# Blood delivery drone: product brief

**Who needs it**
- Blood centres and the delivery operators that serve them. Road traffic delays urgent blood between centre and hospital.
- We want a battery-powered multirotor drone that carries an insulated cargo box.

**Cargo and flight**
- Payload is 10 kg, which includes the box and 0.2 kg of instruments in its lid.
- It takes the existing insulated box, 540 × 298 × 310 mm with lid, 2.3 kg empty.
- Range is 20 km on one charge, with 24 minutes in the air.
- Aim for a take-off mass of 46 kg.

**Ground handling**
- One person changes the box without tools, outdoors, in wind up to 17 m/s.
- Batteries are changed by hand without tools. None weighs more than 5 kg, and a removed battery has no live contacts.
- The turning rotors stay within a 2.8 m circle. Height is at most 750 mm, for the transport van.

**Safety**
- The loss of any one rotor must not end the flight.
- If flight can't continue, the loaded aircraft comes down at 7 m/s or less.
- It flies out of sight. The loss of one radio link must not cut contact.
- Routine touchdown is at up to 0.5 m/s, without damage.

**Environment and upkeep**
- It flies and stands in rain.
- A workshop can replace a broken arm without scrapping the frame.

**Volume and cost**
- 100 aircraft a year.
- Build cost is at most EUR 18,000 with batteries, without the box.
- Tooling is at most EUR 60,000 in all.
- Processes and suppliers are open.

**Design reasoning**

## What the flight asks

1. **Design mass.** The aim is 46 kg, or 38.5 kg with an empty box. My estimate for the parts and wiring below is about 51 kg loaded, so I size motors, legs and supply for 51 kg, which weighs 500 N.

2. **Eight rotors.** If one of six rotors fails, its opposite must nearly idle to keep balance. Four then carry 500 / 4 = 125 N each, more than the 110 N that the chosen motor gives. With eight, six carry about 83 N. Hover takes 500 / 8 = 63 N.

3. **Overlapping 762 mm propellers.** Eight such discs in one plane, 20 mm apart, need a circle of 2.81 m, which is over the limit. Propellers of 620 mm would fit side by side on this frame, but hover power rises by 762 / 620, from 6.2 to 7.6 kW. In 0.4 h that takes 3.0 kWh, more than the batteries hold. So neighbours stand alternately above and below their beams and may overlap. Each axis leans 4 degrees to add yaw authority.

4. **Direct drive.** The motor gives 0.095 N m per ampere. Its steady 36 A gives 3.4 N m. Hover needs 2.4 N m, and the hardest-worked rotor needs an estimated 3.2 to 3.4 N m with one rotor out. A reducer would add mass and wear for nothing. Two 6802 bearings carry each shaft.

## Four straight beams and a sheet-metal hull

5. **Beams laid as a "#".** Eight radial arms need eight root joints that carry bending. Four bought carbon tubes, 22 × 34 × 1.5 mm, run from motor to motor instead. Full thrust bends a tube with 110 N × 0.48 m = 53 N m at the crossing. On a section modulus of about 1,130 mm³ that is 47 MPa.

6. **Clamped crossings.** The upper pair lies 36 mm higher than the lower. Milled blocks and yokes clamp each crossing, and knee braces close a triangle at each corner. The frame joints aren't bonded, so a beam can be replaced.

7. **Folded hull.** A moulded carbon shell needs large tools and hand lay-up. At 100 a year and EUR 60,000 of tooling I choose cut and folded 5052 sheet: a 1.5 mm deck and floor, 70 mm apart over their outer faces, joined by two ribs and four edge panels. The floor is also the heat sink of the motor controllers.

8. **Legs into the beams.** Four EPDM pads of 480 N/mm give 0.5 × √(51 × 1.92 × 10⁶) = 4.9 kN at 0.5 m/s. With the weight that is 1.4 kN a leg. It goes through a cap and a milled bracket into the upper beam by two M5 bolts, not through flat sheet.

## Getting the box out under the rotors

9. **A sliding cage.** With belly hooks, one person would crouch under the rotors and hold 10 kg up to them. A welded cage of 10 mm square tube slides out sideways on two rails instead. From about 520 mm out, its outer castors run on the ground. Two sprung plungers hold it home, and a third stops it 625 mm out.

10. **Parking rotors 3 and 4.** Rotor 4 hangs, and its disc reaches below the cage's 398 mm top. Rotor 3 stands above the box's way out: left free, its blade can reach 200 mm over the box, and wind can swing it at the person who lifts. Their controllers therefore turn the blades along the beams, where rotor 4's clear the cage by 100 mm and rotor 3's clear the box by about 135 mm. A magnet in each shaft and an angle sensor give the position. The holding torque on each is 4 A × 0.095 = 0.38 N m. I estimate 0.09 N m from a 17 m/s wind.

## Batteries that a hand can change

11. **Four packs.** Two would weigh over 7 kg each. Four of 44.4 V and 16 Ah hold 2.84 kWh and weigh about 3.8 kg each with head and handle. Hover takes 8 × 17.5 / 4 = 35 A from each, against 80 A steady.

12. **One movement.** Each pack drops into a vented bay. Spiral hooks on its handle draw it the last 6 mm into a blind-mating socket. A pack switches on only when it is seated, so its bare pins are dead.

## Staying in contact and coming down

13. Two flight controllers each have a satellite receiver, a link unit and their own CAN bus to all eight motor controllers. One link is a radio, the other a mobile modem, on separate 12 V rails.

14. Two 5 m² parachutes have a trigger with its own backup supply. Their lid is held by cloth tapes that tear at about 25 N.

## How the pieces are made

- **Milled 6061-T6:** blocks, yokes, clamps, braces, leg brackets and sockets, catches. Motor mounts start as an extruded sleeve.
- **Turned 6061-T6:** leg caps and feet.
- **Cut and folded 5052-H32:** hull, bays, trays and rails. Folds have an inside radius of one thickness.
- **Moulded:** pack heads in ASA; handles and bay floors in PA6-GF30. At 400 of each a year, these small tools pay. Walls have draft.
- **Printed PA12:** bay collars, beam plugs, antenna bases, sensor holders.
- **Formed ASA:** the cover, over one raised tool.
- **Sawn and TIG-welded 6061:** the cage.
- **Cut flat:** foam seals and pads, rubber pads and guides, acetal runners, PET rail keepers, cloth lid tapes, 6061 propeller plates and the ASA parachute lid.
- **Sawn 304 bar:** the latch strikes.
- **Reflowed FR4:** the distribution board and flight controllers.
- **Bought:** beams, legs, motors, propellers, motor controllers, packs, parachutes, radars, camera, radios, box, the cage's sign and fasteners.

## Cables

- AWG6 joins the packs to one distribution board. AWG10 feeds each motor controller through a 50 A fuse.
- Motor leads run inside the beams and loop from the open ends into the motors. A braid guards them at the hatch openings.
- The antenna leads have a loop, so the cover lifts.

## Order of assembly and service

1. Fit ribs, leg sockets, controllers, board and rails to the open floor; lay and tie its cables.
2. Bring the lower beams against the floor's flanges.
3. Build the deck aside with its bays, and lower it on.
4. Add upper beams, corner blocks and edge panels. Bolt, tighten the yokes, then rivet.
5. Fit mounts, motors, leads, clamps, braces and legs.
6. Fit hatches, sensor trays, bay floors, packs, parachutes and cover.
7. Run the motors bare, then fit propellers and store the parking angles of rotors 3 and 4.
8. Slide in the loaded cage.

Four hatches give access to the motor controllers. In service, the cargo is changed before the packs, because lifting a pack switches off the parking hold.

## Check against the brief

| Target | Verdict |
|---|---|
| 10 kg payload | Met on thrust: 8 × 110 / 500 = 1.76 times the loaded weight |
| 20 km, 24 minutes | To be tested; hover takes 6.2 kW × 0.4 h = 2.5 kWh of 2.84. The power at 50 km/h, which the range asks, has to be worked out first |
| 46 kg take-off | Missed; about 51 kg. Packs 5 kg lighter would hold 1.9 kWh, and even 46 kg needs about 2.1, so I put this to the buyer below |
| Existing box | Met at nominal size, with 1 mm of play a side; the spread of boxes and welded cages is still to be measured |
| Box change, one person, no tools | To be tested; plungers and cage are moved by hand. The pull is hardest just before the castors land: about 112 N of loaded cage × 4 for leverage on the rail's end × 0.25 for friction = 112 N |
| Box change in 17 m/s wind | To be tested, and only with the packs on; rotors 3 and 4 are each held with 4 A × 0.095 = 0.38 N m against an estimated 0.09 N m |
| Batteries | Met; about 3.8 kg of the 5 kg allowed, pins dead when removed |
| 2.8 m circle | Met; about 2.49 m |
| 750 mm height | Met; 651 mm over the antennas |
| One rotor lost | To be tested; it uses nearly all the steady torque, so the motor's heating must be calculated before release, and a stronger motor fitted if it runs too hot |
| Descent at 7 m/s | To be tested; estimate 6 m/s |
| One link lost | To be tested; two separate links |
| Touchdown at 0.5 m/s | To be tested; 1.4 kN a leg |
| Rain | To be tested |
| Arm replacement | Met; rivets are drilled out, motor plugs are soldered on again, and an upper beam's bridles are spliced again |
| Cost and tooling | Not costed; parts and tools must be quoted against EUR 18,000 and EUR 60,000. Bought tubes, a sheet hull and few, mostly small tools are meant to serve it |

Weak spots, which stay open:
- Nothing locks the cage against an unparked rotor 4. An interlock must be added. If the blade was moved with the power off, it is laid along its beam by hand. A sign on the cage's end says so: turn the arming switch to safe and see that both blades on this side lie along their beams before you move the cage.
- With the packs off, nothing holds the blades of rotors 3 and 4, and wind can swing them at the person and across the cage's way. Blade catches that need no power must be fitted; until then, in wind the cage stays in. In calm air the box is lifted out only after the cage has been rolled clear.
- The pads are stiff: cargo feels about 11 g at 0.5 m/s. If the blood can't take that, which I ask below, the pads must be softer.
- The parachute lid sheds rain but isn't tight against a jet. The manual must bar jet washing.
- All power passes through one distribution board. Its faults are still to be analysed; if one can stop several rotors, the supply must be divided so that no fault stops more than one.

Can you accept 51 kg at take-off instead of 46 kg? And how many g may the blood take at touchdown?

design.py (build123d, millimetres) builds the pieces and their assembly, and ends with product, the parts list, where each made piece names the folder of its shop programs. Its other words: bodies: what moves as one, the first standing still; joins: how the copies of a body hold; joints: a tree, each at 0 in the pose drawn; stops: copies that meet at the end of a range; followers: pushed along until they touch; cables: drawn only; order: each copy with the way it comes from, and how far; show: about six seconds of the product at work; carries: the load of its use; yearly: how many are made in a year; spec: the ratings, loads, sizes and flows of such a product; drives: what moves each axis; tools: tool points with their payload; balances: it walks, flies, swims or balances; harnesses: wires and cables with their ends, holds and runs, cut to length. Part 1 of 4:

FILE: design.py
"""Eight-rotor delivery aircraft for 10 kg: four beams laid as a '#', a sheet-metal deck, four drop-in packs and a sliding cargo cage."""
from math import cos, radians, sin, sqrt, tan

from build123d import *


# ---- Frame
SPAN = 320  # each beam from the middle
REACH = 800  # motor axis along its beam
BEAM_W, BEAM_H, BEAM_R = 22, 34, 8
BEAM_WALL = 1.5
BEAM_L = 1650
Z_LOW, Z_HIGH = 460, 496  # the cross beams, and the fore-and-aft beams that lie on them
BEAM_PLAY = 0.15  # a side, in every seat; the tube is moulded to within 0.1
BEAM_BOLTS, BEAM_RIVETS = range(-160, 161, 80), range(-200, 201, 80)
BEAM_DRAIN_X, BEAM_DRAIN = 760, 3
SLEEVE_D, SLEEVE_BORE, SLEEVE_HOLE = 8, 5.3, 8.1  # sleeves keep the bolts from crushing the beam
PORT_X, PORT_L, PORT_H = 200, 46, 15  # ports for the motor leads
GLUE = 0.1  # bond line
LEAD_IN = 0.5
BLOCK, BLOCK_R, BLOCK_SCREW, BLOCK_THREAD, BLOCK_WAIST, BLOCK_NOTCH = 40, 3, 16.5, 8.5, 29, (20, 24, 5.5)
YOKE_WALL, YOKE_FLANGE = 2, 4
CLAMP_L, CLAMP_H, CLAMP_D, CLAMP_GAP, CLAMP_SCREW = 28, 50, 15, 0.5, 21
CAP_WINDOW, CAP_WINDOW_Z = (13, 11, 3.2), 8
LUG_Y, LUG_W, LUG_H, LUG_HOLE = 24, 16, 32, 5.1
BRACE_L, BRACE_W, BRACE_EAR, BRACE_WEB, BRACE_RIB = 120, 16, 3, 2, 2.5
BRACE_H = LUG_H + 2 * BRACE_EAR
FORK_PLAY = 0.1
CLAMP_X = SPAN + LUG_Y + BRACE_L / sqrt(2)

# ---- Holes and threads
CLEAR = {3: 3.4, 4: 4.5, 5: 5.5, 10: 10.5}
PITCH = {3: 0.5, 4: 0.7, 5: 0.8, 10: 1.5}
RUN_OUT = 2  # core hole beyond a blind thread
CLINCH = {3: (4.2, 6.3, 1.5), 4: (5.4, 7.9, 2)}  # shank, body, height
RIVET_D, RIVET_HOLE = 3.2, 3.3
TAPPING_HOLE = 2.3  # for a 2.9 tapping screw in plastic

# ---- Rotors
CANT = 4  # each axis leans away from its parallel neighbour, for yaw
MOUNT_L, MOUNT_W, MOUNT_TOP, MOUNT_FLANGE, MOUNT_WALL, MOUNT_NECK = 50, 50, 29, 4, 2.5, 20.5
MOUNT_WINDOW, MOUNT_EAR_R = (19, 18, 5.5), 5
MOUNT_RIVET_X, MOUNT_KEY = 17.5, 1  # the rivets lie high on one side and low on the other, so a mount fits one way round only
PINCH_X, PINCH_Z, PINCH_W, PINCH_GAP, SLIT = 19, -23, 12, (26, 14, 5.5), 1.5
MOTOR_HOLES = [(x, y) for x in (-15, 15) for y in (-20, 20)]  # motor base: four M4 on a 50 mm circle
MOTOR_D, MOTOR_SEAM, MOTOR_BASE, RING_TOP, BELL_TOP, BOSS_D, BOSS_TOP = 92, 10, 21, 44, 53, 36, 61
STATOR_D, STATOR_H, STATOR_Z, SLOTS, POLES = 83, 24, 20, 36, 40
SHAFT_D, BEARING_D, BEARING_W, BEARING_Z, TOWER_D = 15, 24, 5, (4, 40), 30  # 6802 bearings
BELL_DRAIN, BELL_DRAIN_CIRCLE = 2, 39  # under the propeller's hub; they empty the bell of a motor that hangs
LEAD_X = 37  # where the phase leads leave the base
HUB_D, HUB_H, SPIGOT_D, PROP_PLATE_D, PROP_PLATE_T = 42, 11, 10, 40, 3
HUB_CIRCLE = 23  # propeller hub: four M3 on a 23 mm circle
# radius, chord, blade angle, thickness, and how far the middle of the chord trails
BLADE = [(8, 38, 0, 8.5, 0), (42, 39, 11, 8.5, 0.5), (72, 52, 19, 8.2, 4), (102, 65, 19, 7.2, 7), (132, 69, 17, 6.5, 8), (162, 67.5, 14.3, 6, 7.7), (192, 64, 12, 5.5, 7),
         (222, 59.5, 10.3, 5, 6), (252, 54.5, 9, 4.5, 5), (282, 49, 8, 4, 4), (312, 43, 7.2, 3.5, 3), (342, 37, 6.5, 3, 2.4), (372, 30, 6, 2.4, 2)]
BLADE_TIP = [(378, 26, 6, 2, 2), (381, 18, 6, 1.6, 2)]
CAMBER, CAMBER_FROM = 0.04, 102  # of the chord, in full from this radius outward
# turn of the beam about the middle, end of the beam (1: propeller above, -1: below), blade's heading
ROTORS = [(270, 1, 92), (90, -1, 92), (0, 1, 0), (180, -1, 10), (90, 1, 98), (270, -1, 95), (180, 1, -2), (0, -1, -20)]
PARKED, PARK_HEADING = (2, 3), 0  # the third rotor's disc lies over the box's way up and the fourth's crosses the cage's way, so their blades are parked along their beams
SHAFT_END, PARK_MAGNET_D, PARK_MAGNET_H = 1, 6, 2.5  # every shaft ends in a seat for a standard 6 x 2.5 encoder magnet
PARK_SENSOR_D, PARK_SENSOR_H, PARK_GAP, PARK_CABLE_D, PARK_CABLE_Z = 12, 6, 1.5, 2.2, 2
HOLDER_L, HOLDER_SPIGOT, HOLDER_RECESS, HOLDER_SLOT = 30, 2, 16.4, 3.2
PARK_SENSOR_Z = SHAFT_END - PARK_GAP - PARK_SENSOR_H

# ---- Deck
PLATE, PANEL = 1.5, 1
DECK, FLOOR = Z_HIGH + BEAM_H / 2, Z_LOW - BEAM_H / 2  # outer faces of the two plates
ROOM = DECK - FLOOR - 2 * PLATE
INNER, OUTER = SPAN - BEAM_W / 2, SPAN + BEAM_W / 2 + PANEL
PLATE_W, FLANGE_L, FLANGE_H, CORNER_NOTCH = 608, 344, 27, BLOCK + 2
EDGE_FLANGE, EDGE_SKIRT, EDGE_RIVET_Y = 16, 10, 323
EDGE_RIVETS = range(-280, 281, 80)
BEAD, BEAD_PITCH, BEADS, BEAD_Z = (10, 34, 2, 1.5), 25, 23, 25  # top's width, length, corner and height
RIB_Y, RIB_L, RIB_FLANGE, SEAM_Y = 96, 608, 16, 105  # cross ribs
RIB_EAR, RIB_EAR_H, RIB_BOLT_Y = 25, 57, BEAM_BOLTS[-2]  # an ear at each end hangs the rib on a bolt of the upper beam
RIB_PLAY = 0.3  # at each ear, for lowering the deck; the bolt draws the ear up
SEAM_X = (-237.5, -142.5, -47.5, 47.5, 142.5, 237.5)
RIB_HOLE, RIB_HOLE_Z, PACK_HOLE_X, SPARE_X = 30, 470, 50, 131
HATCH_X, HATCH_Y, HATCH_W, HATCH_L, HATCH_RIM = 230, 201, 134, 170, 7
HATCH_OPENING, HATCH_OPENING_Y, HATCH_OPENING_END = 106, -18, 28
HATCH_HEAD_HOLE = 8.5  # the hatch lifts off over the heads of the leg's screws
WELL = (192, 144, 12)  # opening over the distribution board
FEED_X, FEED_HOLE = 118, 20  # cable holes in deck and floor
CLIP_Y, CLIP_W, CLIP_RIVET = (124, 264), 16, -28.5
CLIP_LINE = [(-33.5, 0.5), (-23, 0.5), (-14.5, 5.4), (8, 0.4), (13, -7)]  # from the middle of the beam's top
BRIDLE_D, BRIDLE_X = 3, 305
DOUBLER_FROM, DOUBLER, DOUBLER_RIVETS, DOUBLER_SLOT = (276, 274), (28, 42, 3), [(281, 289), (281, 310), (293, 310)], (18, 8)
DRAINS, DRAIN_D = [(x, 0) for x in (-280, -160, 0, 160, 280)], 5  # in the floor plate
SWITCH_AT, SWITCH_D, SWITCH_L = (-178, -125), 12, 22

# ---- Legs
LEG_X, LEG_D = 260, 40
LEG_WALL, LEG_PLAY = 1.5, 0.15
SOCKET_D, SOCKET_H, SOCKET_W, SOCKET_WEB, SOCKET_ROOF = 45, 24, 50, 3, 4
SOCKET_BOLT_Y, SOCKET_BOLT_THREAD, SOCKET_SCREW_X, SOCKET_SCREW_THREAD = 20, 13.5, 38, 8
SOCKET_ARM, SOCKET_BOLT_Z = INNER - LEG_X, BEAM_H / 2 - PLATE
CAP_D, CAP_H, CAP_RIM, CAP_TOP, CAP_BORE, CAP_CIRCLE = 39.5, 30, 3, 8, 32, 22
FOOT_D, FOOT_H, FOOT_SOLE, FOOT_GROOVE, FOOT_GROOVE_Z, PAD_D, PAD_T = 46, 15, 3, (3, 1), 2, 44, 10
LEG_VENT = 10  # lets air and water out of the leg
LEG_TOP = DECK - PLATE - SOCKET_ROOF
LEG_L = LEG_TOP - CAP_RIM - PAD_T - FOOT_SOLE

# ---- Battery bays and packs; heights from the deck's top, y toward the middle of the aircraft
BAY_X, BAY_Y, BAY_W, BAY_D, BAY_H = 82, 238, 108, 122, 241
BAY_LAP, BAY_FLANGE, BAY_FLANGE_L, BAY_END_W, BAY_SEAM = 16, 16, 108, 102, 44.5
BAY_NECK, BAY_RIVETS_Z, BAY_SCREW_X, BAY_SCREW_Z = 14, (-30, -135), 20, -234
BAY_TOP_RIVETS = [(x, y) for x in (-63, 63) for y in (-42, 0, 42)]
BAY_BEADS = [((52, 12, 3, 2), (-86, -114, -142, -170)), ((52, 4, 1.5, 1.5), (-195,)), ((34, 6, 1.5, 1.5), (-213,))]
VENT, VENT_PITCH, VENTS, VENT_Z = (22, 8), (18, 30), (5, 5), -152
BAY_FLOOR_H, BAY_FLOOR_RIM, BAY_POCKETS, SEAT_Z = 20, 8, range(-42, 43, 12), -227
FUNNEL_H, FUNNEL_SLOPE, FUNNEL_RIB, FUNNEL_PITCH = 20, 8, 2.2, 64  # ribs that lead the pack from the walls to its seat
BAY_SCREW_GRIP = 6.2
WALL, DRAFT, PLASTIC_PLAY = 2.5, 0.6, 0.3  # of the mouldings
ROOT_R = WALL / 2  # where their walls, ribs and bosses meet inside
PACK_W, PACK_D, PACK_TOP, PACK_PLAY, PACK_NOSE = 96, 108, 22, 0.5, 6
PLUG_Y, PLUG_W, PLUG_D, PLUG_PIN, POST_X, POST_H = 68, 44, 12, 14, 27, 50  # blind-mating plug
PIN_D, PIN_L, SIGNAL_BLADE, SIGNAL_L, PIN_PLAY = 6, 10, (10, 3), 7, 0.25  # the signal blade makes last and breaks first
PLUG_FACE, PLUG_SEAL, PLUG_GAP = (52, 19), 3, 2  # closed-cell foam, free and as squeezed
COLLAR_H, BAY_OPENING = 4, (103, 115, 4)
HEAD_X, HEAD_Y, HEAD_TOP = (-58, 40), (-60, 78), 44
HEAD_SCREWS = [(x, y) for x in (-38, 28) for y in (-44, 44)]
BUTTON_AT, BUTTON_D, GAUGE_AT, GAUGE = (0, -42), 12, (-39, 33), (20, 10, 1.5)
PIVOT_X, PIVOT_Z, PIVOT_R, GRIP_X, GRIP_Z, GRIP_D = -15, 37, 8, 55, 27, 24
CHEEK, CHEEK_GAP, SHOULDER_D, SHOULDER_L = 4, 0.4, 5, 4
PIVOT_PAD, PIVOT_BOSS = 9.6, 12.5
INSERT_L, INSERT_HOLE, INSERT_DEPTH = 8, 5.6, 9.5  # M4 heat-set insert and the hole that its maker asks
DETENT_D, DETENT_L, DETENT_BALL, DETENT_STROKE, DETENT_SLOT, DETENT_Z = 10, 19, 6, 2, (1.6, 2), 34
DETENT_X, DETENT_Y = GRIP_X - sqrt(((GRIP_D + DETENT_BALL) / 2) ** 2 - (DETENT_Z - GRIP_Z) ** 2), sum(HEAD_Y) / 2  # the ball rests over the shut grip
STOP_Z, STOP_L, STOP_H = 39, 14, 11
HOOK_PLAY, HOOK_DWELL, HOOK_SWEEP, HOOK_DRAW, HOOK_R = 0.5, 10, 42, 6, 32.3  # the spiral hook draws the plug through its 6 mm of contact
STUD_Z, STUD_D, STUD_L = 17, 5, 8
CATCH_W, CATCH_T, CATCH_OFF, CATCH_SCREW, CATCH_THREAD, CATCH_EYE, CATCH_EYE_Z = 32, 7, 9, 9, 6, 8, 7.5

# ---- Cover and what it hides
COVER_L, COVER_W, COVER_H, COVER_CORNER, COVER_DRAFT, COVER_R = 588, 194, 81.6, 18, 4, 5
COVER_WALL, ROOF_T, BRIM_T = 1.6, 1.2, 1.9  # as the formed sheet thins
COVER_WASHER, COVER_WASHER_GAP = 1, 0.85  # free and as squeezed
BRIM_L, BRIM_W, BRIM_CORNER = 608, 222, 28
COVER_RIBS_X, COVER_RIBS_Y, COVER_RIB_OUT, COVER_RIB_L, COVER_RIB_LEAN = (-190, -95, 0, 95, 190), (-58, 0, 58), 8, 78, 10
CHUTE, CHUTE_Y, CHUTE_SCREW_X = (182, 77, 81), 39, 55
CHUTE_TRAY, CHUTE_TRAY_SCREWS = (200, 172), [(x, y) for x in (-92, 92) for y in (-79, 79)]
CHUTE_OPENING = (186, 160, 10)
LID_L, LID_W, LID_T = 200, 178, 3
BRIM_SEAL, BRIM_GAP = 1.5, 1  # closed-cell foam, free and as squeezed
LID_SEAL, LID_GAP, LID_SEAL_W = 4, 2.7, 4  # semi-closed EPDM foam of 3 kPa at this squeeze, which the tear tapes can hold
SPACER_D = 6  # spacers in the brim's seal take the screws' load
STRAP_X, STRAP_W, STRAP_T, STRAP_TOP, STRAP_DROP = 55, 14, 0.5, 30, 69
TEAR_SLOT, TEAR_DROP = (9, 2), 6
BREATHER_AT, BREATHER_D = (140, 40), 6
STUB_AT, STUB_D, STUB_H, STUB_BASE_D, STUB_BASE_H = (260, 62), 26, 40, 46, 15
DOME_AT, DOME_D, DOME_H, AERIAL_STUD = (238, -46), 86, 14, 10

# ---- Electronics
BOARD_T, BOARD_R = 1.6, 3
POWER_BOARD, POWER_BOARD_T, POWER_POST_H = (180, 120), 2, 15
POWER_HOLES = [(x, y) for x in (-50, 50) for y in (-36, 36)]
OUTLET_X, OUTLET_Y, OUTLET_PITCH, OUTLET_HOLE = 83, (43.5, 14.5), 14, 4.4  # along the board's short edges, for the inner and the outer controller
INLET_X, INLET_Y, INLET_W, INLET_H, RING_T = (32, 50), 50, 10, 7, 1.5  # minus and plus terminal of each pack, and the ring lug on it
INLET_PIN, INLET_HOLE, INLET_PITCH = 1.1, 1.85, 4.435
FLIGHT_BOARD, FLIGHT_AT, DAMPER_H = (70, 56), (175, -52), 8
FLIGHT_HOLES = [(x, y) for x in (-30, 30) for y in (-23, 23)]
ESC, ESC_X, ESC_Y, ESC_HOLES, ESC_SOCKET = (36, 72, 22), (209, 251), 186, [(0, -7), (0, 25)], -14
LINK, LINK_AT = (70, 44, 18), (256, -12)
UNIT, UNIT_AT, EAR = (70, 56, 22), (180, 56), 5
TIE_MOUNT, TIE_MOUNT_H = 19, 4.5
ESC_TIES, RADAR_TIE, CAMERA_TIES, SWITCH_TIE = ((160, 46, 0), (175, 16, 0)), (11, -165, -90), ((-11, -165, -90), (FEED_X, 46, -90)), (-133, -72, 90)  # x, y, heading
BUS_TIES = ((FEED_X, -38, -90), (156, 0, 0))
PARK_TIES, PARK_SOCKET_Y = ((215, -268, 90), (215, 268, -90)), 22

# ---- Sensor trays; y as in the bays
TRAY_L, TRAY_W, TRAY_Y, TRAY_LIP, TRAY_POST_X, TRAY_POST_Y, TRAY_POST_H = 168, 80, -22, 10, 62, 26, 40
TRAY_Z = DECK - BAY_H - BAY_FLOOR_H - TRAY_POST_H
RADAR, RADAR_X, RADAR_SCREW, TIES_X = (76, 62, 12), 12, 33, (-10, 24)
FORWARD_RADAR = (76, 24, 34)  # on a second tray at the far end
CAMERA, CAMERA_X, CAMERA_SCREW, LENS_D = (28, 34, 22), -48, 13, 14

# ---- Cargo
CAGE_L, CAGE_W, CAGE_LOW, CAGE_TOP, BAR, BAR_WALL = 660, 340, 45, 395, 10, 1
BAR_R = 0.5  # the tube's corners
POSTS_X = [k * (CAGE_L - BAR) / 4 for k in range(-2, 3)]
POST_L, CROSS_L = CAGE_TOP - CAGE_LOW - 2 * BAR, CAGE_W - 2 * BAR
FLOOR_BAR_Y, GUSSET, GUSSET_T, CASTOR_IN, WELD_VENT = 55, 56, 3, 19, 3
RUNNER_W, RUNNER_T, RUNNER_IN, RUNNER_HOLES = 20, 3, 12.5, range(-315, 316, 15)
RUNNER_RIVETS = RUNNER_HOLES[::3]
RAIL_L, RAIL_Y, RAIL_T, RAIL_LIP, RAIL_FLANGE, RAIL_PLAY = 640, 149.5, 2, 9.5, 20, 0.5
RAIL_SCREW_Y, RAIL_SCREWS = 138, (-292, -260, -130, 130, 260, 292)
RAIL_HOLES, RAIL_HOLE, RAIL_HOLE_Z = range(-270, 271, 36), 20, 422
FLARE_X, FLARE_L, FLARE_W, FLARE_DROP = 324, 14, 7, 5  # the lip's ends are turned down
KEEPER_T, KEEPER_H, KEEPER_HORN, KEEPER_RAMP = 8, 12, 35, [(120, 0), (230, 11), (245, 20)]
KEEPER_Z, KEEPER_SCREWS = CAGE_TOP + RUNNER_T + RAIL_PLAY, [(-288, 6), (-108, 6), (108, 6), (216, 29)]
LATCH_X, LATCH_Z, LATCH_T, LATCH_D, LATCH_THREAD, LATCH_PIN, LATCH_TRAVEL = 312, 413, 6, 10, 17, 5, 5
STRIKE_L, STRIKE_H, STRIKE_T, STRIKE_MITRE, STRIKE_SCREWS = 11.5, 20, 5, 60, [(4, -5.5), (4, 5.5)]
LATCH_GAP = 1.2  # room for the welded cage's tolerance and its 1 mm of side play
STRIKE_X, STRIKE_Y = LATCH_X + LATCH_PIN / 2 + LATCH_GAP, RAIL_Y - RAIL_T - STRIKE_T / 2
LATCH_Y = STRIKE_Y - STRIKE_T / 2 - LATCH_GAP - LATCH_THREAD
# Two plungers snap behind the strikes when the cage is home; the third meets a strike 625 mm out, where the box is clear of the deck.
LATCHES = {"near latch": (1, -1), "far latch": (1, 1), "out-stop": (-1, -1)}
BOX_L, BOX_W, BOX_H, BOX_LID = 540, 298, 270, 40
BOX_WALL, BOX_PLAY, BOX_SPIGOT, GUIDE_H = 40, 1, 10, 70
BOX_Z = CAGE_LOW + 2 * BAR
CHOCK_L, CHOCK_LEAD = 45, 14
HOLD_DOWN_X, HOLD_DOWN_W, HOLD_DOWN_T, HOLD_DOWN_GAP = 100, 150, 20, 8  # the cage's end bar passes under the pads
SIGN = (160, 40, 1)

ON, UNDER = (Align.CENTER, Align.CENTER, Align.MIN), (Align.CENTER, Align.CENTER, Align.MAX)
CUT = Mode.SUBTRACT
UP, DOWN = (0, 0, 1), (0, 0, -1)
SIDES = (-1, 1)
QUARTERS = [(-1, -1), (1, -1), (1, 1), (-1, 1)]
HALF_TURNS = [Rot(0, 0, 0), Rot(0, 0, 180)]
BAYS = [turn * Pos(s * BAY_X, -BAY_Y, DECK) for turn in HALF_TURNS for s in SIDES]


def ring(d, count, start=0, about=(0, 0)):
    return [(about[0] + d / 2 * cos(radians(start + k * 360 / count)), about[1] + d / 2 * sin(radians(start + k * 360 / count))) for k in range(count)]


def point(place, *xyz):
    return tuple((place * Pos(*xyz)).position)


def heading(place, *xyz):
    return tuple(round(v, 6) for v in (place * Pos(*xyz)).position - place.position)


def in_plan(places, points):
    return [point(place, x, y, 0)[:2] for place in places for x, y in points]


def in_corners(points, about=(0, 0)):
    return [(sx * (about[0] + x), sy * (about[1] + y)) for sx, sy in QUARTERS for x, y in points]


# ---- Hole patterns that several pieces share
HATCH_R = HATCH_W / 2 - HATCH_RIM
HATCH_HOLES = [(HATCH_R * cos(radians(a)), s * ((HATCH_L - HATCH_W) / 2 + HATCH_R * sin(radians(a)))) for s in SIDES for a in (25, 90, 155)] + [(s * HATCH_R, 0) for s in SIDES]
CAP_HOLES = ring(CAP_CIRCLE, 3)
HATCH_LEG_HOLES = [(LEG_X - HATCH_X + x, LEG_X - HATCH_Y + y) for x, y in CAP_HOLES]
HATCH_SCREWS = in_corners(HATCH_HOLES, (HATCH_X, HATCH_Y))
LEGS = in_corners([(LEG_X, LEG_X)])
LEG_SCREWS = in_corners(CAP_HOLES, (LEG_X, LEG_X))
LEG_BOLTS = [end * LEG_X + s * SOCKET_BOLT_Y for end in SIDES for s in SIDES]
SOCKET_HOLES = [(SOCKET_SCREW_X, s * SOCKET_BOLT_Y) for s in SIDES]
BLOCK_HOLES = in_corners([(BLOCK_SCREW, BLOCK_SCREW)])
DECK_RIVETS = in_corners(DOUBLER_RIVETS + [(SPAN + CLIP_RIVET, y) for y in CLIP_Y])
MOUNT_RIVETS = [Plane((x, s * (BEAM_W / 2 + MOUNT_WALL), s * MOUNT_KEY), z_dir=(0, s, 0)).location for s in SIDES for x in (-MOUNT_RIVET_X, MOUNT_RIVET_X)]
SEAM_HOLES = [(x, s * SEAM_Y) for s in SIDES for x in SEAM_X]
RIB_RIVETS_X = (RAIL_SCREWS[0], *SEAM_X, RAIL_SCREWS[-1])
RIB_RIVETS = [(x, s * SEAM_Y) for s in SIDES for x in RIB_RIVETS_X]
INLET_PINS = [(i * INLET_PITCH, j * INLET_PITCH) for i in (-1, 0, 1) for j in (-1, 0, 1) if i or j]
BAY_SCREWS = [s * x for s in SIDES for x in (BAY_SEAM, BAY_SCREW_X)]
RIB_HOLES_X = [0] + [s * x for s in SIDES for x in (PACK_HOLE_X, SPARE_X, *ESC_X)]
CATCH_PLACES = [Pos(PIVOT_X, HEAD_Y[0] - CATCH_OFF - CATCH_T / 2, 0), Pos(PIVOT_X, HEAD_Y[1] + CATCH_OFF + CATCH_T / 2, 0) * Rot(0, 0, 180)]
CATCH_SCREWS = in_plan([bay * catch for bay in BAYS for catch in CATCH_PLACES], [(s * CATCH_SCREW, 0) for s in SIDES])
FLIGHT_PLACES = [turn * Pos(*FLIGHT_AT, DECK + DAMPER_H) for turn in HALF_TURNS]
LINK_PLACES = [turn * Pos(*LINK_AT, DECK) * Rot(0, 0, -90) for turn in HALF_TURNS]
UNIT_PLACES = [turn * Pos(*UNIT_AT, DECK) for turn in HALF_TURNS]
DAMPERS = in_plan(FLIGHT_PLACES, FLIGHT_HOLES)
UNIT_SCREWS = in_plan(LINK_PLACES + UNIT_PLACES, [(s * (UNIT[0] / 2 + EAR), 0) for s in SIDES])
RAIL_BOLTS = [(x, s * RAIL_SCREW_Y) for s in SIDES for x in RAIL_SCREWS]
SOCKET_POSTS = in_plan(BAYS, [(s * POST_X, PLUG_Y) for s in SIDES])
ESC_SCREWS = in_corners([(x, ESC_Y + y) for x in ESC_X for _, y in ESC_HOLES])
TRAY_POSTS = [(sx * TRAY_POST_X, sy * TRAY_POST_Y) for sx, sy in QUARTERS]
RADAR_SCREWS = [(RADAR_X + s * RADAR_SCREW, 0) for s in SIDES]
CAMERA_SCREWS = [(CAMERA_X, s * CAMERA_SCREW) for s in SIDES]


def bent_section(plane, points, t):
    """Section of a bent sheet about its middle line, with an inside radius of one thickness."""
    with BuildLine() as middle:
        Polyline(*points)
    one_face, other_face = (middle.wire().offset_2d(t / 2, Kind.INTERSECTION, side, closed=False) for side in (Side.LEFT, Side.RIGHT))
    with BuildSketch(plane) as section:
        with BuildLine():
            add([one_face, other_face])
            for end in (one_face @ 0, one_face @ 1):
                Line(end, min(other_face @ 0, other_face @ 1, key=lambda p: (p - end).length))
        make_face()
        corners = [Vector(p) for p in points]
        for before, corner, after in zip(corners, corners[1:], corners[2:]):
            inward = (before - corner).normalized() + (after - corner).normalized()
            for way, radius in ((-1, 2 * t), (1, t)):
                fillet(section.vertices().sort_by_distance(corner + inward * way * t / 2)[0], radius)
    return section.sketch


def beam_section(plane, grow=0, roll=0):
    with BuildSketch(plane) as section:
        RectangleRounded(BEAM_W + 2 * grow, BEAM_H + 2 * grow, BEAM_R + grow, rotation=roll)
    return section.sketch


def clamp_section(plane, wider=0, taller=0):
    """The seat in a split clamp has play across the way that it closes."""
    with BuildSketch(plane) as section:
        RectangleRounded(BEAM_W + 2 * wider, BEAM_H + 2 * taller, BEAM_R)
    return section.sketch


def blind_thread(d, depth):
    """A tapped hole with its deeper core hole, from z = 0 downward."""
    with BuildPart() as hole:
        Cylinder(d / 2, depth, align=UNDER)
        Cylinder((d - PITCH[d]) / 2, depth + RUN_OUT, align=UNDER)
    return hole.part


def bead(size):
    """An embossed bead with walls at 45 degrees, rising toward -y."""
    w, l, r, h = size
    with BuildPart() as form:
        with BuildSketch(Plane.XZ):
            RectangleRounded(w + 2 * h, l + 2 * h, r + h)
        extrude(amount=h, taper=45)
    return form.part


# ================================================================ Frame
def make_arm_beam():
    with BuildPart() as beam:
        extrude(beam_section(Plane.YZ), BEAM_L / 2, both=True)
        extrude(beam_section(Plane.YZ, -BEAM_WALL), BEAM_L / 2, both=True, mode=CUT)
        with BuildSketch(Plane.XZ):
            with Locations([(x, 0) for x in (*BEAM_BOLTS, *LEG_BOLTS)]):
                Circle(SLEEVE_HOLE / 2)
            with GridLocations(2 * BEAM_DRAIN_X, 0, 2, 1):
                Circle(BEAM_DRAIN / 2)
        extrude(amount=BEAM_W, both=True, mode=CUT)
        with BuildSketch(Plane.XZ):
            with GridLocations(2 * PORT_X, 0, 2, 1):
                SlotOverall(PORT_L, PORT_H)
        extrude(amount=-BEAM_W, mode=CUT)
        with BuildSketch(Plane.XZ):
            with Locations([(x, 0) for x in BEAM_RIVETS]):
                Circle(RIVET_HOLE / 2)
        extrude(amount=BEAM_W, mode=CUT)
        with GridLocations(2 * REACH, 0, 2, 1):
            with Locations(MOUNT_RIVETS):
                Hole(RIVET_HOLE / 2, BEAM_W / 2)
    return beam.part


def make_corner_block():
    """The saddle between two crossing beams. It slides along both until its yokes are tightened."""
    step, thread = (Z_HIGH - Z_LOW) / 2, blind_thread(3, BLOCK_THREAD)
    with BuildPart() as block:
        with BuildSketch():
            RectangleRounded(BLOCK, BLOCK, BLOCK_R)
            with PolarLocations((BLOCK_WAIST + BLOCK_NOTCH[0]) / 2, 4):
                RectangleRounded(*BLOCK_NOTCH, mode=CUT)
        extrude(amount=step - CLAMP_GAP, both=True)
        extrude(clamp_section(Plane.XZ.shift_origin((0, 0, step)), wider=BEAM_PLAY), BLOCK, both=True, mode=CUT)
        extrude(clamp_section(Plane.YZ.shift_origin((0, 0, -step)), wider=BEAM_PLAY), BLOCK, both=True, mode=CUT)
        with Locations([Plane((x, y, s * (step - CLAMP_GAP)), z_dir=(0, 0, s)) for s in SIDES for x, y in BLOCK_HOLES]):
            add(thread, mode=CUT)
    return block.part


def make_corner_yoke():
    """Drawn about the axis of the beam that it clamps."""
    with BuildPart() as yoke:
        with BuildSketch(Plane.YZ):
            RectangleRounded(BEAM_W + 2 * (BEAM_PLAY + YOKE_WALL), BEAM_H + 2 * YOKE_WALL, BEAM_R + YOKE_WALL)
        extrude(amount=BLOCK / 2, both=True)
        split(bisect_by=Plane.XY.offset(CLAMP_GAP))
        with BuildSketch(Plane.XY.offset(CLAMP_GAP)):
            RectangleRounded(BLOCK, BLOCK, BLOCK_R)
            with Locations(BLOCK_HOLES):
                Circle(CLEAR[3] / 2, mode=CUT)
        extrude(amount=YOKE_FLANGE)
        extrude(clamp_section(Plane.YZ, wider=BEAM_PLAY), BLOCK, both=True, mode=CUT)
    return yoke.part


def clamp_half(hole):
    with BuildPart() as half:
        with BuildSketch(Plane.XZ.offset(-CLAMP_GAP)):
            RectangleRounded(CLAMP_L, CLAMP_H, 4)
            with GridLocations(0, 2 * CLAMP_SCREW, 1, 2):
                Circle(hole / 2, mode=CUT)
        extrude(amount=CLAMP_GAP - CLAMP_D)
        extrude(clamp_section(Plane.YZ, taller=BEAM_PLAY), CLAMP_L, both=True, mode=CUT)
    return half.part


def make_clamp_cap():
    with BuildPart() as cap:
        add(clamp_half(CLEAR[4]))
        with BuildSketch(Plane.XZ):
            with GridLocations(0, 2 * CAP_WINDOW_Z, 1, 2):
                RectangleRounded(*CAP_WINDOW)
        extrude(amount=-CLAMP_D, mode=CUT)
    return cap.part


def make_clamp_saddle():
    with BuildPart() as saddle:
        add(clamp_half(4))
        with BuildSketch():
            with Locations((0, (CLAMP_D + LUG_Y) / 2)):
                Rectangle(LUG_W, LUG_Y - CLAMP_D)
            with Locations((0, LUG_Y)):
                Circle(LUG_W / 2)
                Circle(LUG_HOLE / 2, mode=CUT)
        extrude(amount=LUG_H / 2 - FORK_PLAY / 2, both=True)
    return saddle.part


def make_knee_brace():
    rise, knee, tip = (Z_HIGH - Z_LOW) / 2, BRACE_L / 2 - 14, (BRACE_L + BRACE_W) / 2
    cell, tall = (2 * knee - 3 * BRACE_RIB) / 4, BRACE_H / 2 - BRACE_EAR
    with BuildPart() as brace:
        with BuildSketch(Plane.XZ) as side:
            top = [(tip, rise + BRACE_H / 2), (knee, rise + BRACE_H / 2), (-knee, BRACE_H / 2 - rise), (-tip, BRACE_H / 2 - rise)]
            Polygon(*top, *[(-x, -z) for x, z in top], align=None)
            fillet(side.vertices().filter_by(lambda v: abs(v.X) < tip - 1), 8)
            with Locations((tip, rise), (-tip, -rise)):
                RectangleRounded(2 * BRACE_W + 7, LUG_H, 3.2, mode=CUT)  # forks
        extrude(amount=BRACE_W / 2, both=True)
        with BuildSketch():
            SlotCenterToCenter(BRACE_L, BRACE_W)
            with GridLocations(BRACE_L, 0, 2, 1):
                Circle(LUG_HOLE / 2, mode=CUT)
        extrude(amount=BRACE_H, both=True, mode=Mode.INTERSECT)
        with BuildSketch(Plane.XZ.offset(BRACE_WEB / 2), Plane.XZ.offset(-BRACE_W / 2)) as pockets:
            for k in range(4):
                a = k * (cell + BRACE_RIB) - knee
                for low, high in ((-tall, -BRACE_RIB / 2), (BRACE_RIB / 2, tall)):
                    Polygon(*[(x, z + x * rise / knee) for x, z in ((a, low), (a + cell, low), (a + cell, high), (a, high))], align=None)
            fillet(pockets.vertices(), 3.2)
        extrude(amount=(BRACE_W - BRACE_WEB) / 2, mode=CUT)
    return brace.part


def mount_section(play=BEAM_PLAY):
    """The sleeve lies rolled under its flange, which gives the rotor its lean."""
    with BuildSketch() as section:
        add(beam_section(Plane.XY, MOUNT_WALL, -CANT))
        with Locations((0, MOUNT_TOP - MOUNT_FLANGE / 2)):
            Rectangle(MOUNT_W, MOUNT_FLANGE)
        with Locations((BEAM_H / 2 * sin(radians(CANT)), MOUNT_NECK)):
            Rectangle(BEAM_W - 2 * MOUNT_WALL, 3 * MOUNT_FLANGE)
        with Locations((0, PINCH_Z + 2)):
            RectangleRounded(PINCH_W, 12, 1.5)
        add(beam_section(Plane.XY, play, -CANT), mode=CUT)
    return section.sketch


def make_motor_mount():
    with BuildPart() as mount:
        extrude(Plane.YZ * mount_section(), MOUNT_L / 2, both=True)
        chamfer([edge for end in mount.faces().filter_by(Axis.X) for mouth in end.inner_wires() for edge in mouth.edges()], LEAD_IN)
        Box(MOUNT_L, SLIT, BEAM_H, align=UNDER, mode=CUT)
        with BuildSketch(Plane.XY.offset(MOUNT_TOP)):
            Rectangle(MOUNT_L + 2, MOUNT_W + 2)
            RectangleRounded(MOUNT_L, MOUNT_W, MOUNT_EAR_R, mode=CUT)
            with Locations(MOTOR_HOLES):
                Circle(CLEAR[4] / 2)
        extrude(amount=-MOUNT_FLANGE, mode=CUT)
        with Locations((0, 0, MOUNT_NECK)):
            Box(MOUNT_WINDOW[0], MOUNT_W, MOUNT_TOP, align=ON, mode=CUT)  # the motor stands on two bridges
        with BuildSketch(Plane.XZ):
            RectangleRounded(*MOUNT_WINDOW)
            with Locations((0, -MOUNT_NECK - PINCH_GAP[1] / 2)):
                RectangleRounded(*PINCH_GAP)
        extrude(amount=MOUNT_W, both=True, mode=CUT)
        for d, way in ((CLEAR[3], 1), (3, -1)):
            with BuildSketch(Plane.XZ):
                with Locations([(s * PINCH_X, PINCH_Z) for s in SIDES]):
                    Circle(d / 2)
            extrude(amount=way * PINCH_W / 2, mode=CUT)
        with Locations([Rot(-CANT, 0, 0) * rivet for rivet in MOUNT_RIVETS]):
            Hole(RIVET_HOLE / 2, MOUNT_WALL)
    return mount.part


def make_beam_plug():
    with BuildPart() as plug:
        extrude(beam_section(Plane.YZ), 1.5)
        extrude(beam_section(Plane.YZ, -BEAM_WALL - GLUE), -5)
        extrude(beam_section(Plane.YZ, -BEAM_WALL - 1.5), 6, both=True, mode=CUT)
        fillet(plug.faces().sort_by(Axis.X)[-1].inner_wires()[0].edges(), 1.2)
    return plug.part


# ================================================================ Rotor drive (bought)
def make_motor_base():
    low, high = BEARING_Z
    r, seat = MOTOR_D / 2, BEARING_D / 2
    with BuildPart() as base:
        with BuildSketch(Plane.XZ):
            Polygon((seat, 0), (r - 1.5, 0), (r, 1.5), (r, MOTOR_SEAM - 0.6), (r - 0.6, MOTOR_SEAM), (r, MOTOR_SEAM + 0.6), (r, MOTOR_BASE),
                    (r - 2, MOTOR_BASE), (r - 2, 3), (TOWER_D / 2, 3),
                    (TOWER_D / 2, high + BEARING_W), (seat, high + BEARING_W), (seat, high), (seat - 1, high), (seat - 1, low + BEARING_W), (seat, low + BEARING_W), align=None)
        revolve(axis=Axis.Z)
        with Locations(MOTOR_HOLES):
            Cylinder(4.5, 9, align=ON)
            Cylinder(2, 9, align=ON, mode=CUT)
        with PolarLocations(LEAD_X + 2, 3, 60):
            Cylinder(1.5, 3, align=ON, mode=CUT)  # drains
    return base.part


def make_motor_stator():
    with BuildPart() as stator:
        with BuildSketch(Plane.XY.offset(STATOR_Z)):
            Circle(31)
            with PolarLocations(STATOR_D / 2 - 6, SLOTS):
                Rectangle(11.8, 2.4)
            with PolarLocations(22.5, 6):
                Circle(5.5, mode=CUT)
            Circle(TOWER_D / 2, mode=CUT)
        extrude(amount=STATOR_H)
        with BuildSketch(Plane.XY.offset(STATOR_Z - 1.5)):
            with PolarLocations(STATOR_D / 2 - 5.7, SLOTS):
                Rectangle(8, 5)  # coils
        extrude(amount=STATOR_H + 3)
    return stator.part


def make_motor_magnet_ring():
    with BuildPart() as magnets:
        with BuildSketch(Plane.XY.offset(MOTOR_BASE + 0.8)):
            Circle(MOTOR_D / 2)
            Circle(MOTOR_D / 2 - 1.8, mode=CUT)
            with PolarLocations(STATOR_D / 2 + 1.8, POLES):
                Rectangle(2.6, 5.4)
        extrude(amount=RING_TOP - MOTOR_BASE - 0.8)
    return magnets.part


def make_motor_bell():
    r, shaft, shoulder = MOTOR_D / 2, SHAFT_D / 2, BEARING_Z[1] + BEARING_W
    with BuildPart() as bell:
        with BuildSketch(Plane.XZ):
            Polygon((0, SHAFT_END), (shaft, SHAFT_END), (shaft, BEARING_Z[0] - 1), (shaft - 0.4, BEARING_Z[0] - 1), (shaft - 0.4, BEARING_Z[0]), (shaft, BEARING_Z[0]), (shaft, shoulder),
                    (shaft + 1.2, shoulder), (shaft + 1.2, BELL_TOP - 2), (BOSS_D / 2, BELL_TOP - 2), (r - 3, RING_TOP + 2.5), (r - 3, RING_TOP), (r, RING_TOP),
                    (r, RING_TOP + 3), (r - 2, RING_TOP + 5), (BOSS_D / 2, BELL_TOP), (BOSS_D / 2, BOSS_TOP), (SPIGOT_D / 2, BOSS_TOP),
                    (SPIGOT_D / 2, BOSS_TOP + HUB_H + 2), (SPIGOT_D / 2 - LEAD_IN, BOSS_TOP + HUB_H + 2.5), (0, BOSS_TOP + HUB_H + 2.5), align=None)
        revolve(axis=Axis.Z)
        with Locations([(x, y, BOSS_TOP) for x, y in ring(HUB_CIRCLE, 4, 45)]):
            Cylinder(1.5, 8, align=UNDER, mode=CUT)
        with Locations(ring(BELL_DRAIN_CIRCLE, 3)):
            Hole(BELL_DRAIN / 2)
        with Locations((0, 0, SHAFT_END)):
            Cylinder(PARK_MAGNET_D / 2 + GLUE, PARK_MAGNET_H, align=ON, mode=CUT)
    return bell.part


def make_ring(bore, outside, height):
    with BuildPart() as part:
        with BuildSketch():
            Circle(outside / 2)
            Circle(bore / 2, mode=CUT)
        extrude(amount=height)
    return part.part


def make_propeller(hand):
    """hand 1 pulls away from its motor, -1 pushes toward it."""
    back, face = [(0.5, 0.1), (0.15, 0.56), (-0.2, 0.44), (-0.5, 0)], [(0.5, -0.1), (0.15, -0.44), (-0.2, -0.32), (-0.5, 0)]
    with BuildPart() as blade:
        for stations in (BLADE, BLADE[-1:] + BLADE_TIP):
            for radius, chord, angle, thick, trail in stations:
                c, s = cos(radians(angle)), sin(radians(angle))
                bow = CAMBER * chord * min(1, radius / CAMBER_FROM) ** 2
                with BuildSketch(Plane.YZ.offset(radius)):
                    with BuildLine():
                        foil = [[(u * chord, v * thick + bow * (0.5 - 4 * u * u)) for u, v in side] for side in (back, face)]
                        sides = [Spline([(a * c - b * s - trail, HUB_H / 2 + hand * (a * s + b * c)) for a, b in side]) for side in foil]
                        Line(sides[0] @ 0, sides[1] @ 0)
                    make_face()
            loft()
    with BuildPart() as propeller:
        Cylinder(HUB_D / 2, HUB_H, align=ON)
        with PolarLocations(0, 2):
            add(blade.part)
        with BuildSketch():
            Circle(SPIGOT_D / 2 + 0.05)
            with Locations(ring(HUB_CIRCLE, 4, 45)):
                Circle(CLEAR[3] / 2)
        extrude(amount=HUB_H, mode=CUT)
    return propeller.part


def make_propeller_plate():
    with BuildPart() as plate:
        with BuildSketch():
            Circle(PROP_PLATE_D / 2)
            Circle(CLEAR[10] / 2, mode=CUT)
            with Locations(ring(HUB_CIRCLE, 4, 45)):
                Circle(CLEAR[3] / 2, mode=CUT)
            with PolarLocations(13, 4):
                Circle(3.5, mode=CUT)
        extrude(amount=PROP_PLATE_T)
    return plate.part


# ================================================================ Propeller parking
def make_disc(d, height):
    with BuildPart() as disc:
        Cylinder(d / 2, height, align=ON)
        chamfer(disc.edges().filter_by(GeomType.CIRCLE), 0.3)
    return disc.part


def make_park_sensor_holder():
    """Drawn from the motor's mounting face. Its spigot centres it in the bearing bore, and the mount's bridges keep it from turning."""
    width, depth = MOUNT_WINDOW[0] - 2 * PLASTIC_PLAY, MOUNT_TOP - MOUNT_NECK - 2 * PLASTIC_PLAY
    pocket = PARK_SENSOR_D / 2 + GLUE
    with BuildPart() as holder:
        with BuildSketch():
            RectangleRounded(width, HOLDER_L, 2)
        extrude(amount=-depth)
        with BuildSketch():
            Circle(BEARING_D / 2 - GLUE)
            Rectangle(width, HOLDER_L, mode=Mode.INTERSECT)
        extrude(amount=HOLDER_SPIGOT)
        levels = holder.edges().group_by(Axis.Z)
        chamfer(levels[0] + levels[-1].filter_by(GeomType.CIRCLE), LEAD_IN)
        with Locations((0, 0, PARK_SENSOR_Z + PARK_SENSOR_H)):
            Cylinder(HOLDER_RECESS / 2, depth, align=ON, mode=CUT)
        with Locations((0, 0, PARK_SENSOR_Z)):
            Cylinder(pocket, depth, align=ON, mode=CUT)
        chamfer(holder.edges().filter_by(GeomType.CIRCLE).filter_by(lambda e: abs(e.radius - pocket) < 0.01).sort_by(Axis.Z)[-1], LEAD_IN)
        with Locations((0, -HOLDER_L / 2, PARK_SENSOR_Z)):
            Box(HOLDER_SLOT, HOLDER_L, depth + HOLDER_SPIGOT, align=ON, mode=CUT)  # the sensor's lead is potted in this slot
    return holder.part


# ================================================================ Deck
def flanged_plate():
    """Deck and floor share this blank: outer face on z = 0, and two flanges against which a pair of beams is bolted from outside."""
    edge = INNER - PLATE / 2
    with BuildPart() as plate:
        with BuildSketch():
            RectangleRounded(PLATE_W, 2 * OUTER, 2)
            with Locations([(x, s * EDGE_RIVET_Y) for s in SIDES for x in EDGE_RIVETS]):
                Circle(RIVET_HOLE / 2, mode=CUT)
            with Locations(in_corners(SOCKET_HOLES, (LEG_X, LEG_X))):
                Circle(CLEAR[4] / 2, mode=CUT)
            with GridLocations(2 * SPAN, 2 * SPAN, 2, 2):
                RectangleRounded(CORNER_NOTCH, CORNER_NOTCH, BLOCK_R, mode=CUT)
        extrude(amount=-PLATE)
        extrude(bent_section(Plane.XZ, [(-edge, -FLANGE_H), (-edge, -PLATE / 2), (edge, -PLATE / 2), (edge, -FLANGE_H)], PLATE), FLANGE_L / 2, both=True)
        with BuildSketch(Plane.YZ):
            with Locations([(y, -BEAM_H / 2) for y in BEAM_BOLTS]):
                Circle(CLINCH[4][0] / 2)
        extrude(amount=SPAN, both=True, mode=CUT)
    return plate.part


def make_deck_plate():
    with BuildSketch() as opening:  # two motor controllers lift out through each
        Circle(HATCH_OPENING / 2)
        split(bisect_by=Plane.XZ)
        Rectangle(HATCH_OPENING, HATCH_OPENING_END - HATCH_OPENING_Y, align=(Align.CENTER, Align.MIN))
        fillet(opening.vertices().group_by(Axis.Y)[-1], 10)
    with BuildPart() as deck:
        add(flanged_plate())
        with BuildSketch():
            RectangleRounded(*WELL)
            with Locations(in_plan(BAYS, [(0, 0)])):
                RectangleRounded(*BAY_OPENING)
            with Locations(in_plan(BAYS, [(0, PLUG_Y - 5)])):
                RectangleRounded(PLUG_W + 3, PLUG_D + 13, 2)
            with Locations([turn * Pos(s * HATCH_X, HATCH_Y + HATCH_OPENING_Y) for turn in HALF_TURNS for s in SIDES]):
                add(opening.sketch)
            for d, holes in ((RIVET_HOLE, in_plan(BAYS, BAY_TOP_RIVETS) + DECK_RIVETS),
                             (CLEAR[3], SEAM_HOLES + CATCH_SCREWS), (CLEAR[4], LEG_SCREWS),
                             (CLINCH[3][0], HATCH_SCREWS + CHUTE_TRAY_SCREWS + DAMPERS + UNIT_SCREWS),
                             (FEED_HOLE, [(s * FEED_X, 0) for s in SIDES]), (SWITCH_D + 0.3, [SWITCH_AT])):
                with Locations(holes):
                    Circle(d / 2)
        extrude(amount=-PLATE, mode=CUT)
    return deck.part


def make_floor_plate():
    with BuildPart() as floor:
        add(Rot(0, 0, 90) * Rot(0, 180, 0) * flanged_plate())
        with BuildSketch():
            with Locations(in_plan(BAYS, [(0, 0)])):
                RectangleRounded(BAY_W + 1, BAY_D + 4, 2)
            for d, holes in ((RIVET_HOLE, RIB_RIVETS), (CLEAR[3], POWER_HOLES + SOCKET_POSTS + ESC_SCREWS),
                             (CLINCH[4][0], RAIL_BOLTS), (LEG_D + 1, LEGS), (DRAIN_D, DRAINS), (FEED_HOLE, [(0, s * BAY_Y) for s in SIDES])):
                with Locations(holes):
                    Circle(d / 2)
        extrude(amount=PLATE, mode=CUT)
    return floor.part

def make_edge_panel():
    """Drawn about the axis of the beam that it is bolted to."""
    face, top = -BEAM_W / 2 - PANEL, DECK - PLATE - Z_LOW
    beads = [((k - (BEADS - 1) / 2) * BEAD_PITCH, BEAD_Z) for k in range(BEADS)]
    form = bead(BEAD)
    with BuildPart() as panel:
        extrude(bent_section(Plane.YZ, [(face + PANEL / 2, -EDGE_SKIRT), (face + PANEL / 2, top - PANEL / 2), (face + EDGE_FLANGE, top - PANEL / 2)], PANEL),
                SPAN - CORNER_NOTCH / 2, both=True)
        with Locations([(x, face, z) for x, z in beads]):
            add(form)
        with Locations([(x, face + PANEL, z) for x, z in beads]):
            add(form, mode=CUT)
        with BuildSketch(Plane.XZ):
            for d, row in ((CLEAR[4], BEAM_BOLTS), (CLEAR[5], LEG_BOLTS), (RIVET_HOLE, BEAM_RIVETS)):
                with Locations([(x, 0) for x in row]):
                    Circle(d / 2)
        extrude(amount=BEAM_W, mode=CUT)
        with Locations([(x, SPAN - EDGE_RIVET_Y, top) for x in EDGE_RIVETS]):
            Hole(RIVET_HOLE / 2, PANEL)
    return panel.part


def make_cross_rib():
    """Drawn on the floor plate, its web's inner face on y = 0."""
    t = PANEL / 2
    end = INNER - PLATE - RIB_PLAY - t
    with BuildPart() as rib:
        extrude(bent_section(Plane.YZ, [(RIB_FLANGE, t), (t, t), (t, ROOM - t), (RIB_FLANGE, ROOM - t)], PANEL), RIB_L / 2, both=True)
        extrude(bent_section(Plane.XY.offset(ROOM / 2), [(-end, -RIB_EAR), (-end, t), (end, t), (end, -RIB_EAR)], PANEL), RIB_EAR_H / 2, both=True)
        with BuildSketch(Plane.YZ):
            with Locations((RIB_BOLT_Y - RIB_Y, Z_HIGH - FLOOR - PLATE)):
                Circle(CLINCH[4][0] / 2)
        extrude(amount=SPAN, both=True, mode=CUT)
        with BuildSketch(Plane.XZ):
            with Locations([(x, RIB_HOLE_Z - FLOOR - PLATE) for x in RIB_HOLES_X]):
                Circle(RIB_HOLE / 2)
        extrude(amount=-PANEL, mode=CUT)
        for d, z, row in ((RIVET_HOLE, PANEL, RIB_RIVETS_X), (CLINCH[3][0], ROOM, SEAM_X)):
            with Locations([(x, SEAM_Y - RIB_Y, z) for x in row]):
                Hole(d / 2, PANEL)
    return rib.part


def make_hatch():
    with BuildPart() as hatch:
        with BuildSketch():
            SlotOverall(HATCH_L, HATCH_W, rotation=90)
            for d, holes in ((CLEAR[3], HATCH_HOLES), (HATCH_HEAD_HOLE, HATCH_LEG_HOLES)):
                with Locations(holes):
                    Circle(d / 2, mode=CUT)
        extrude(amount=PLATE / 2, both=True)
    return hatch.part


def make_bridle_clip():
    """Keeps a bridle out of the propellers, and bends open at about 80 N when a parachute pulls."""
    with BuildPart() as clip:
        extrude(bent_section(Plane.XZ, CLIP_LINE, PANEL), CLIP_W / 2, both=True)
        with Locations((CLIP_RIVET, 0, PANEL)):
            Hole(RIVET_HOLE / 2, PANEL)
    return clip.part


def make_corner_doubler():
    """Drawn from the crossing of the beams; it backs the deck at the corner block's notch."""
    middle = [start + size / 2 - SPAN for start, size in zip(DOUBLER_FROM, DOUBLER)]
    with BuildPart() as doubler:
        with BuildSketch():
            with Locations(Pos(*middle)):
                RectangleRounded(*DOUBLER)
                SlotOverall(*DOUBLER_SLOT, rotation=90, mode=CUT)
            RectangleRounded(CORNER_NOTCH, CORNER_NOTCH, BLOCK_R, mode=CUT)
            for d, holes in ((RIVET_HOLE, DOUBLER_RIVETS), (CLEAR[4], [(LEG_X + SOCKET_SCREW_X, LEG_X + SOCKET_BOLT_Y)])):
                with Locations([(x - SPAN, y - SPAN) for x, y in holes]):
                    Circle(d / 2, mode=CUT)
        extrude(amount=PANEL / 2, both=True)
    return doubler.part


# ================================================================ Legs
# Landing at 51 kg on four pads of 480 N/mm asks 1.4 kN of a leg at 0.5 m/s and about 3 kN at 1 m/s.
# It goes from the cap into the bracket's roof, and through two M5 bolts into the upper beam; the socket steadies the leg on the lower beam.
def leg_holder(roof):
    """Drawn on the plate that it is screwed to, with its arm toward the beam at +x."""
    r, web, boss = SOCKET_D / 2, SOCKET_D / 2 - SOCKET_WEB, 2 * SOCKET_BOLT_Y - SOCKET_W / 2
    bolt, screw = blind_thread(5, SOCKET_BOLT_THREAD), blind_thread(4, SOCKET_SCREW_THREAD)
    with BuildPart() as holder:
        with BuildSketch():
            Circle(r)
            with Locations((SOCKET_ARM, 0)):
                Rectangle(SOCKET_WEB, SOCKET_W, align=(Align.MAX, Align.CENTER))
            make_hull()
        extrude(amount=SOCKET_H)
        with Locations((0, 0, SOCKET_H)):
            Hole(LEG_D / 2 + LEG_PLAY, SOCKET_H - roof)
        chamfer(holder.faces().sort_by(Axis.Z)[-1].inner_wires()[0].edges(), LEAD_IN)
        with BuildSketch() as window:
            half = [(0, web), (SOCKET_SCREW_X - 12, web), (SOCKET_SCREW_X - 7, boss), (SOCKET_ARM - SOCKET_WEB, boss)]
            Polygon(*[(x, -y) for x, y in half], *reversed(half), align=None)
            Circle(r, mode=CUT)
            fillet(window.vertices().filter_by(lambda v: abs(v.Y) > 1), 4.2)
        extrude(amount=SOCKET_H, mode=CUT)
        with Locations([Plane((SOCKET_ARM, y, SOCKET_BOLT_Z), z_dir=(1, 0, 0)) for _, y in SOCKET_HOLES]):
            add(bolt, mode=CUT)
        with Locations([Plane((x, y, 0), z_dir=DOWN) for x, y in SOCKET_HOLES]):
            add(screw, mode=CUT)
    return holder.part


def make_leg_socket():
    return leg_holder(0)


def make_leg_bracket():
    with BuildPart() as bracket:
        add(leg_holder(SOCKET_ROOF))
        with Locations(CAP_HOLES):
            Hole(CLEAR[4] / 2)
    return bracket.part


def make_leg_cap():
    """Drawn from the face that bears on the bracket's roof; it is bonded into the leg, whose end butts on its rim."""
    spigot = LEG_D / 2 - LEG_WALL - GLUE
    with BuildPart() as cap:
        with BuildSketch(Plane.XZ):
            Polygon((0, 0), (CAP_D / 2, 0), (CAP_D / 2, -CAP_RIM), (spigot, -CAP_RIM), (spigot, 1 - CAP_H), (spigot - 1, -CAP_H), (CAP_BORE / 2, -CAP_H),
                    (CAP_BORE / 2, -CAP_TOP), (0, -CAP_TOP), align=None)
        revolve(axis=Axis.Z)
        with Locations(CAP_HOLES):
            Hole(2, CAP_TOP)
        Hole(LEG_VENT / 2, CAP_TOP)
    return cap.part


def make_leg():
    with BuildPart() as leg:
        with BuildSketch():
            Circle(LEG_D / 2)
            Circle(LEG_D / 2 - LEG_WALL, mode=CUT)
        extrude(amount=LEG_L)
    return leg.part


def make_foot():
    r, bore, (wide, deep) = FOOT_D / 2, LEG_D / 2 + GLUE, FOOT_GROOVE
    with BuildPart() as foot:
        with BuildSketch(Plane.XZ):
            Polygon((0, 0), (r - 1, 0), (r, 1), (r, FOOT_GROOVE_Z), (r - deep, FOOT_GROOVE_Z), (r - deep, FOOT_GROOVE_Z + wide), (r, FOOT_GROOVE_Z + wide), (r, FOOT_H - 1), (r - 1, FOOT_H),
                    (bore + LEAD_IN, FOOT_H), (bore, FOOT_H - LEAD_IN), (bore, FOOT_SOLE), (0, FOOT_SOLE), align=None)
        revolve(axis=Axis.Z)
        with Locations((0, 0, FOOT_SOLE)):
            Hole(LEG_VENT / 2, FOOT_SOLE)
    return foot.part


def make_foot_pad():
    return make_ring(LEG_VENT, PAD_D, PAD_T)


# ================================================================ Battery bays
def make_bay_side():
    x, y, t = (BAY_W - PANEL) / 2, (BAY_D - PANEL) / 2, PANEL / 2
    with BuildPart() as side:
        extrude(bent_section(Plane.XY.offset(-BAY_H), [(BAY_W / 2 - BAY_LAP, -y), (x, -y), (x, y), (BAY_W / 2 - BAY_LAP, y)], PANEL), BAY_H - BAY_NECK, dir=UP)
        extrude(bent_section(Plane.XZ, [(x, -BAY_NECK), (x, -PLATE - t), (BAY_W / 2 + BAY_FLANGE, -PLATE - t)], PANEL), BAY_FLANGE_L / 2, both=True)
        with BuildSketch(Plane.YZ):
            with Locations((0, VENT_Z)):
                with GridLocations(*VENT_PITCH, *VENTS):
                    SlotOverall(*VENT, rotation=90)
        extrude(amount=BAY_W, mode=CUT)
        with BuildSketch(Plane.XZ):
            with Locations([(BAY_SEAM, z) for z in (*BAY_RIVETS_Z, BAY_SCREW_Z)]):
                Circle(RIVET_HOLE / 2)
        extrude(amount=BAY_D, both=True, mode=CUT)
        with Locations([(x, y, -PLATE) for x, y in BAY_TOP_RIVETS if x > 0]):
            Hole(RIVET_HOLE / 2, PANEL)
    return side.part


def make_bay_end():
    """Its outer face lies on y = 0."""
    forms = [(bead(size), heights) for size, heights in BAY_BEADS]
    with BuildPart() as end:
        with BuildSketch(Plane.XZ):
            with Locations((0, -(BAY_H + BAY_NECK) / 2)):
                Rectangle(BAY_END_W, BAY_H - BAY_NECK)
            with Locations([(s * BAY_SEAM, z) for s in SIDES for z in BAY_RIVETS_Z] + [(x, BAY_SCREW_Z) for x in BAY_SCREWS]):
                Circle(RIVET_HOLE / 2, mode=CUT)
        extrude(amount=-PANEL)
        for form, heights in forms:
            with Locations([(0, 0, z) for z in heights]):
                add(form)
            with Locations([(0, PANEL, z) for z in heights]):
                add(form, mode=CUT)
    return end.part


def drafted(plane, w, d, r, height, angle=DRAFT):
    """A block on a plane, which narrows as it leaves that plane."""
    with BuildPart() as block:
        with BuildSketch():
            RectangleRounded(w, d, r)
        extrude(amount=height, taper=angle)
    return plane * block.part


def bay_floor_hollow():
    seat, play = SEAT_Z + BAY_H, 2 * PACK_PLAY + PLASTIC_PLAY
    room = drafted(Plane((0, 0, seat + BAY_FLOOR_RIM), (1, 0, 0), DOWN), PACK_W + play, PACK_D + play, 3.4, seat + BAY_FLOOR_RIM + BAY_FLOOR_H - WALL)
    with BuildPart() as hollow:
        add(room)
        with BuildSketch(Plane.XY.offset(-BAY_FLOOR_H)):
            with GridLocations(2 * BAY_SEAM + 6, BAY_D - 4 * PANEL - BAY_SCREW_GRIP, 2, 2):
                Rectangle(12, BAY_SCREW_GRIP)
            with GridLocations(2 * BAY_SCREW_X, BAY_D - 4 * PANEL - BAY_SCREW_GRIP, 2, 2):
                Rectangle(7, BAY_SCREW_GRIP)
        extrude(amount=BAY_FLOOR_H + seat - 2, taper=DRAFT, mode=CUT)  # thicker walls give the screws their thread
        with BuildSketch(Plane.XY.offset(WALL - BAY_FLOOR_H)):
            with GridLocations(PACK_W - 8, 32, 2, 3):
                Rectangle(11, 2)
        extrude(amount=BAY_FLOOR_H - WALL + seat, taper=DRAFT, mode=CUT)  # the pack stands on these ribs
        bottom = hollow.faces().sort_by(Axis.Z)[0]
        roots = hollow.edges().filter_by_position(Axis.Z, -BAY_FLOOR_H / 2, 0).filter_by(lambda e: room.shell().distance_to(e @ 0.5) < 0.01)
        fillet([*bottom.edges(), *roots], ROOT_R)
    return hollow.part
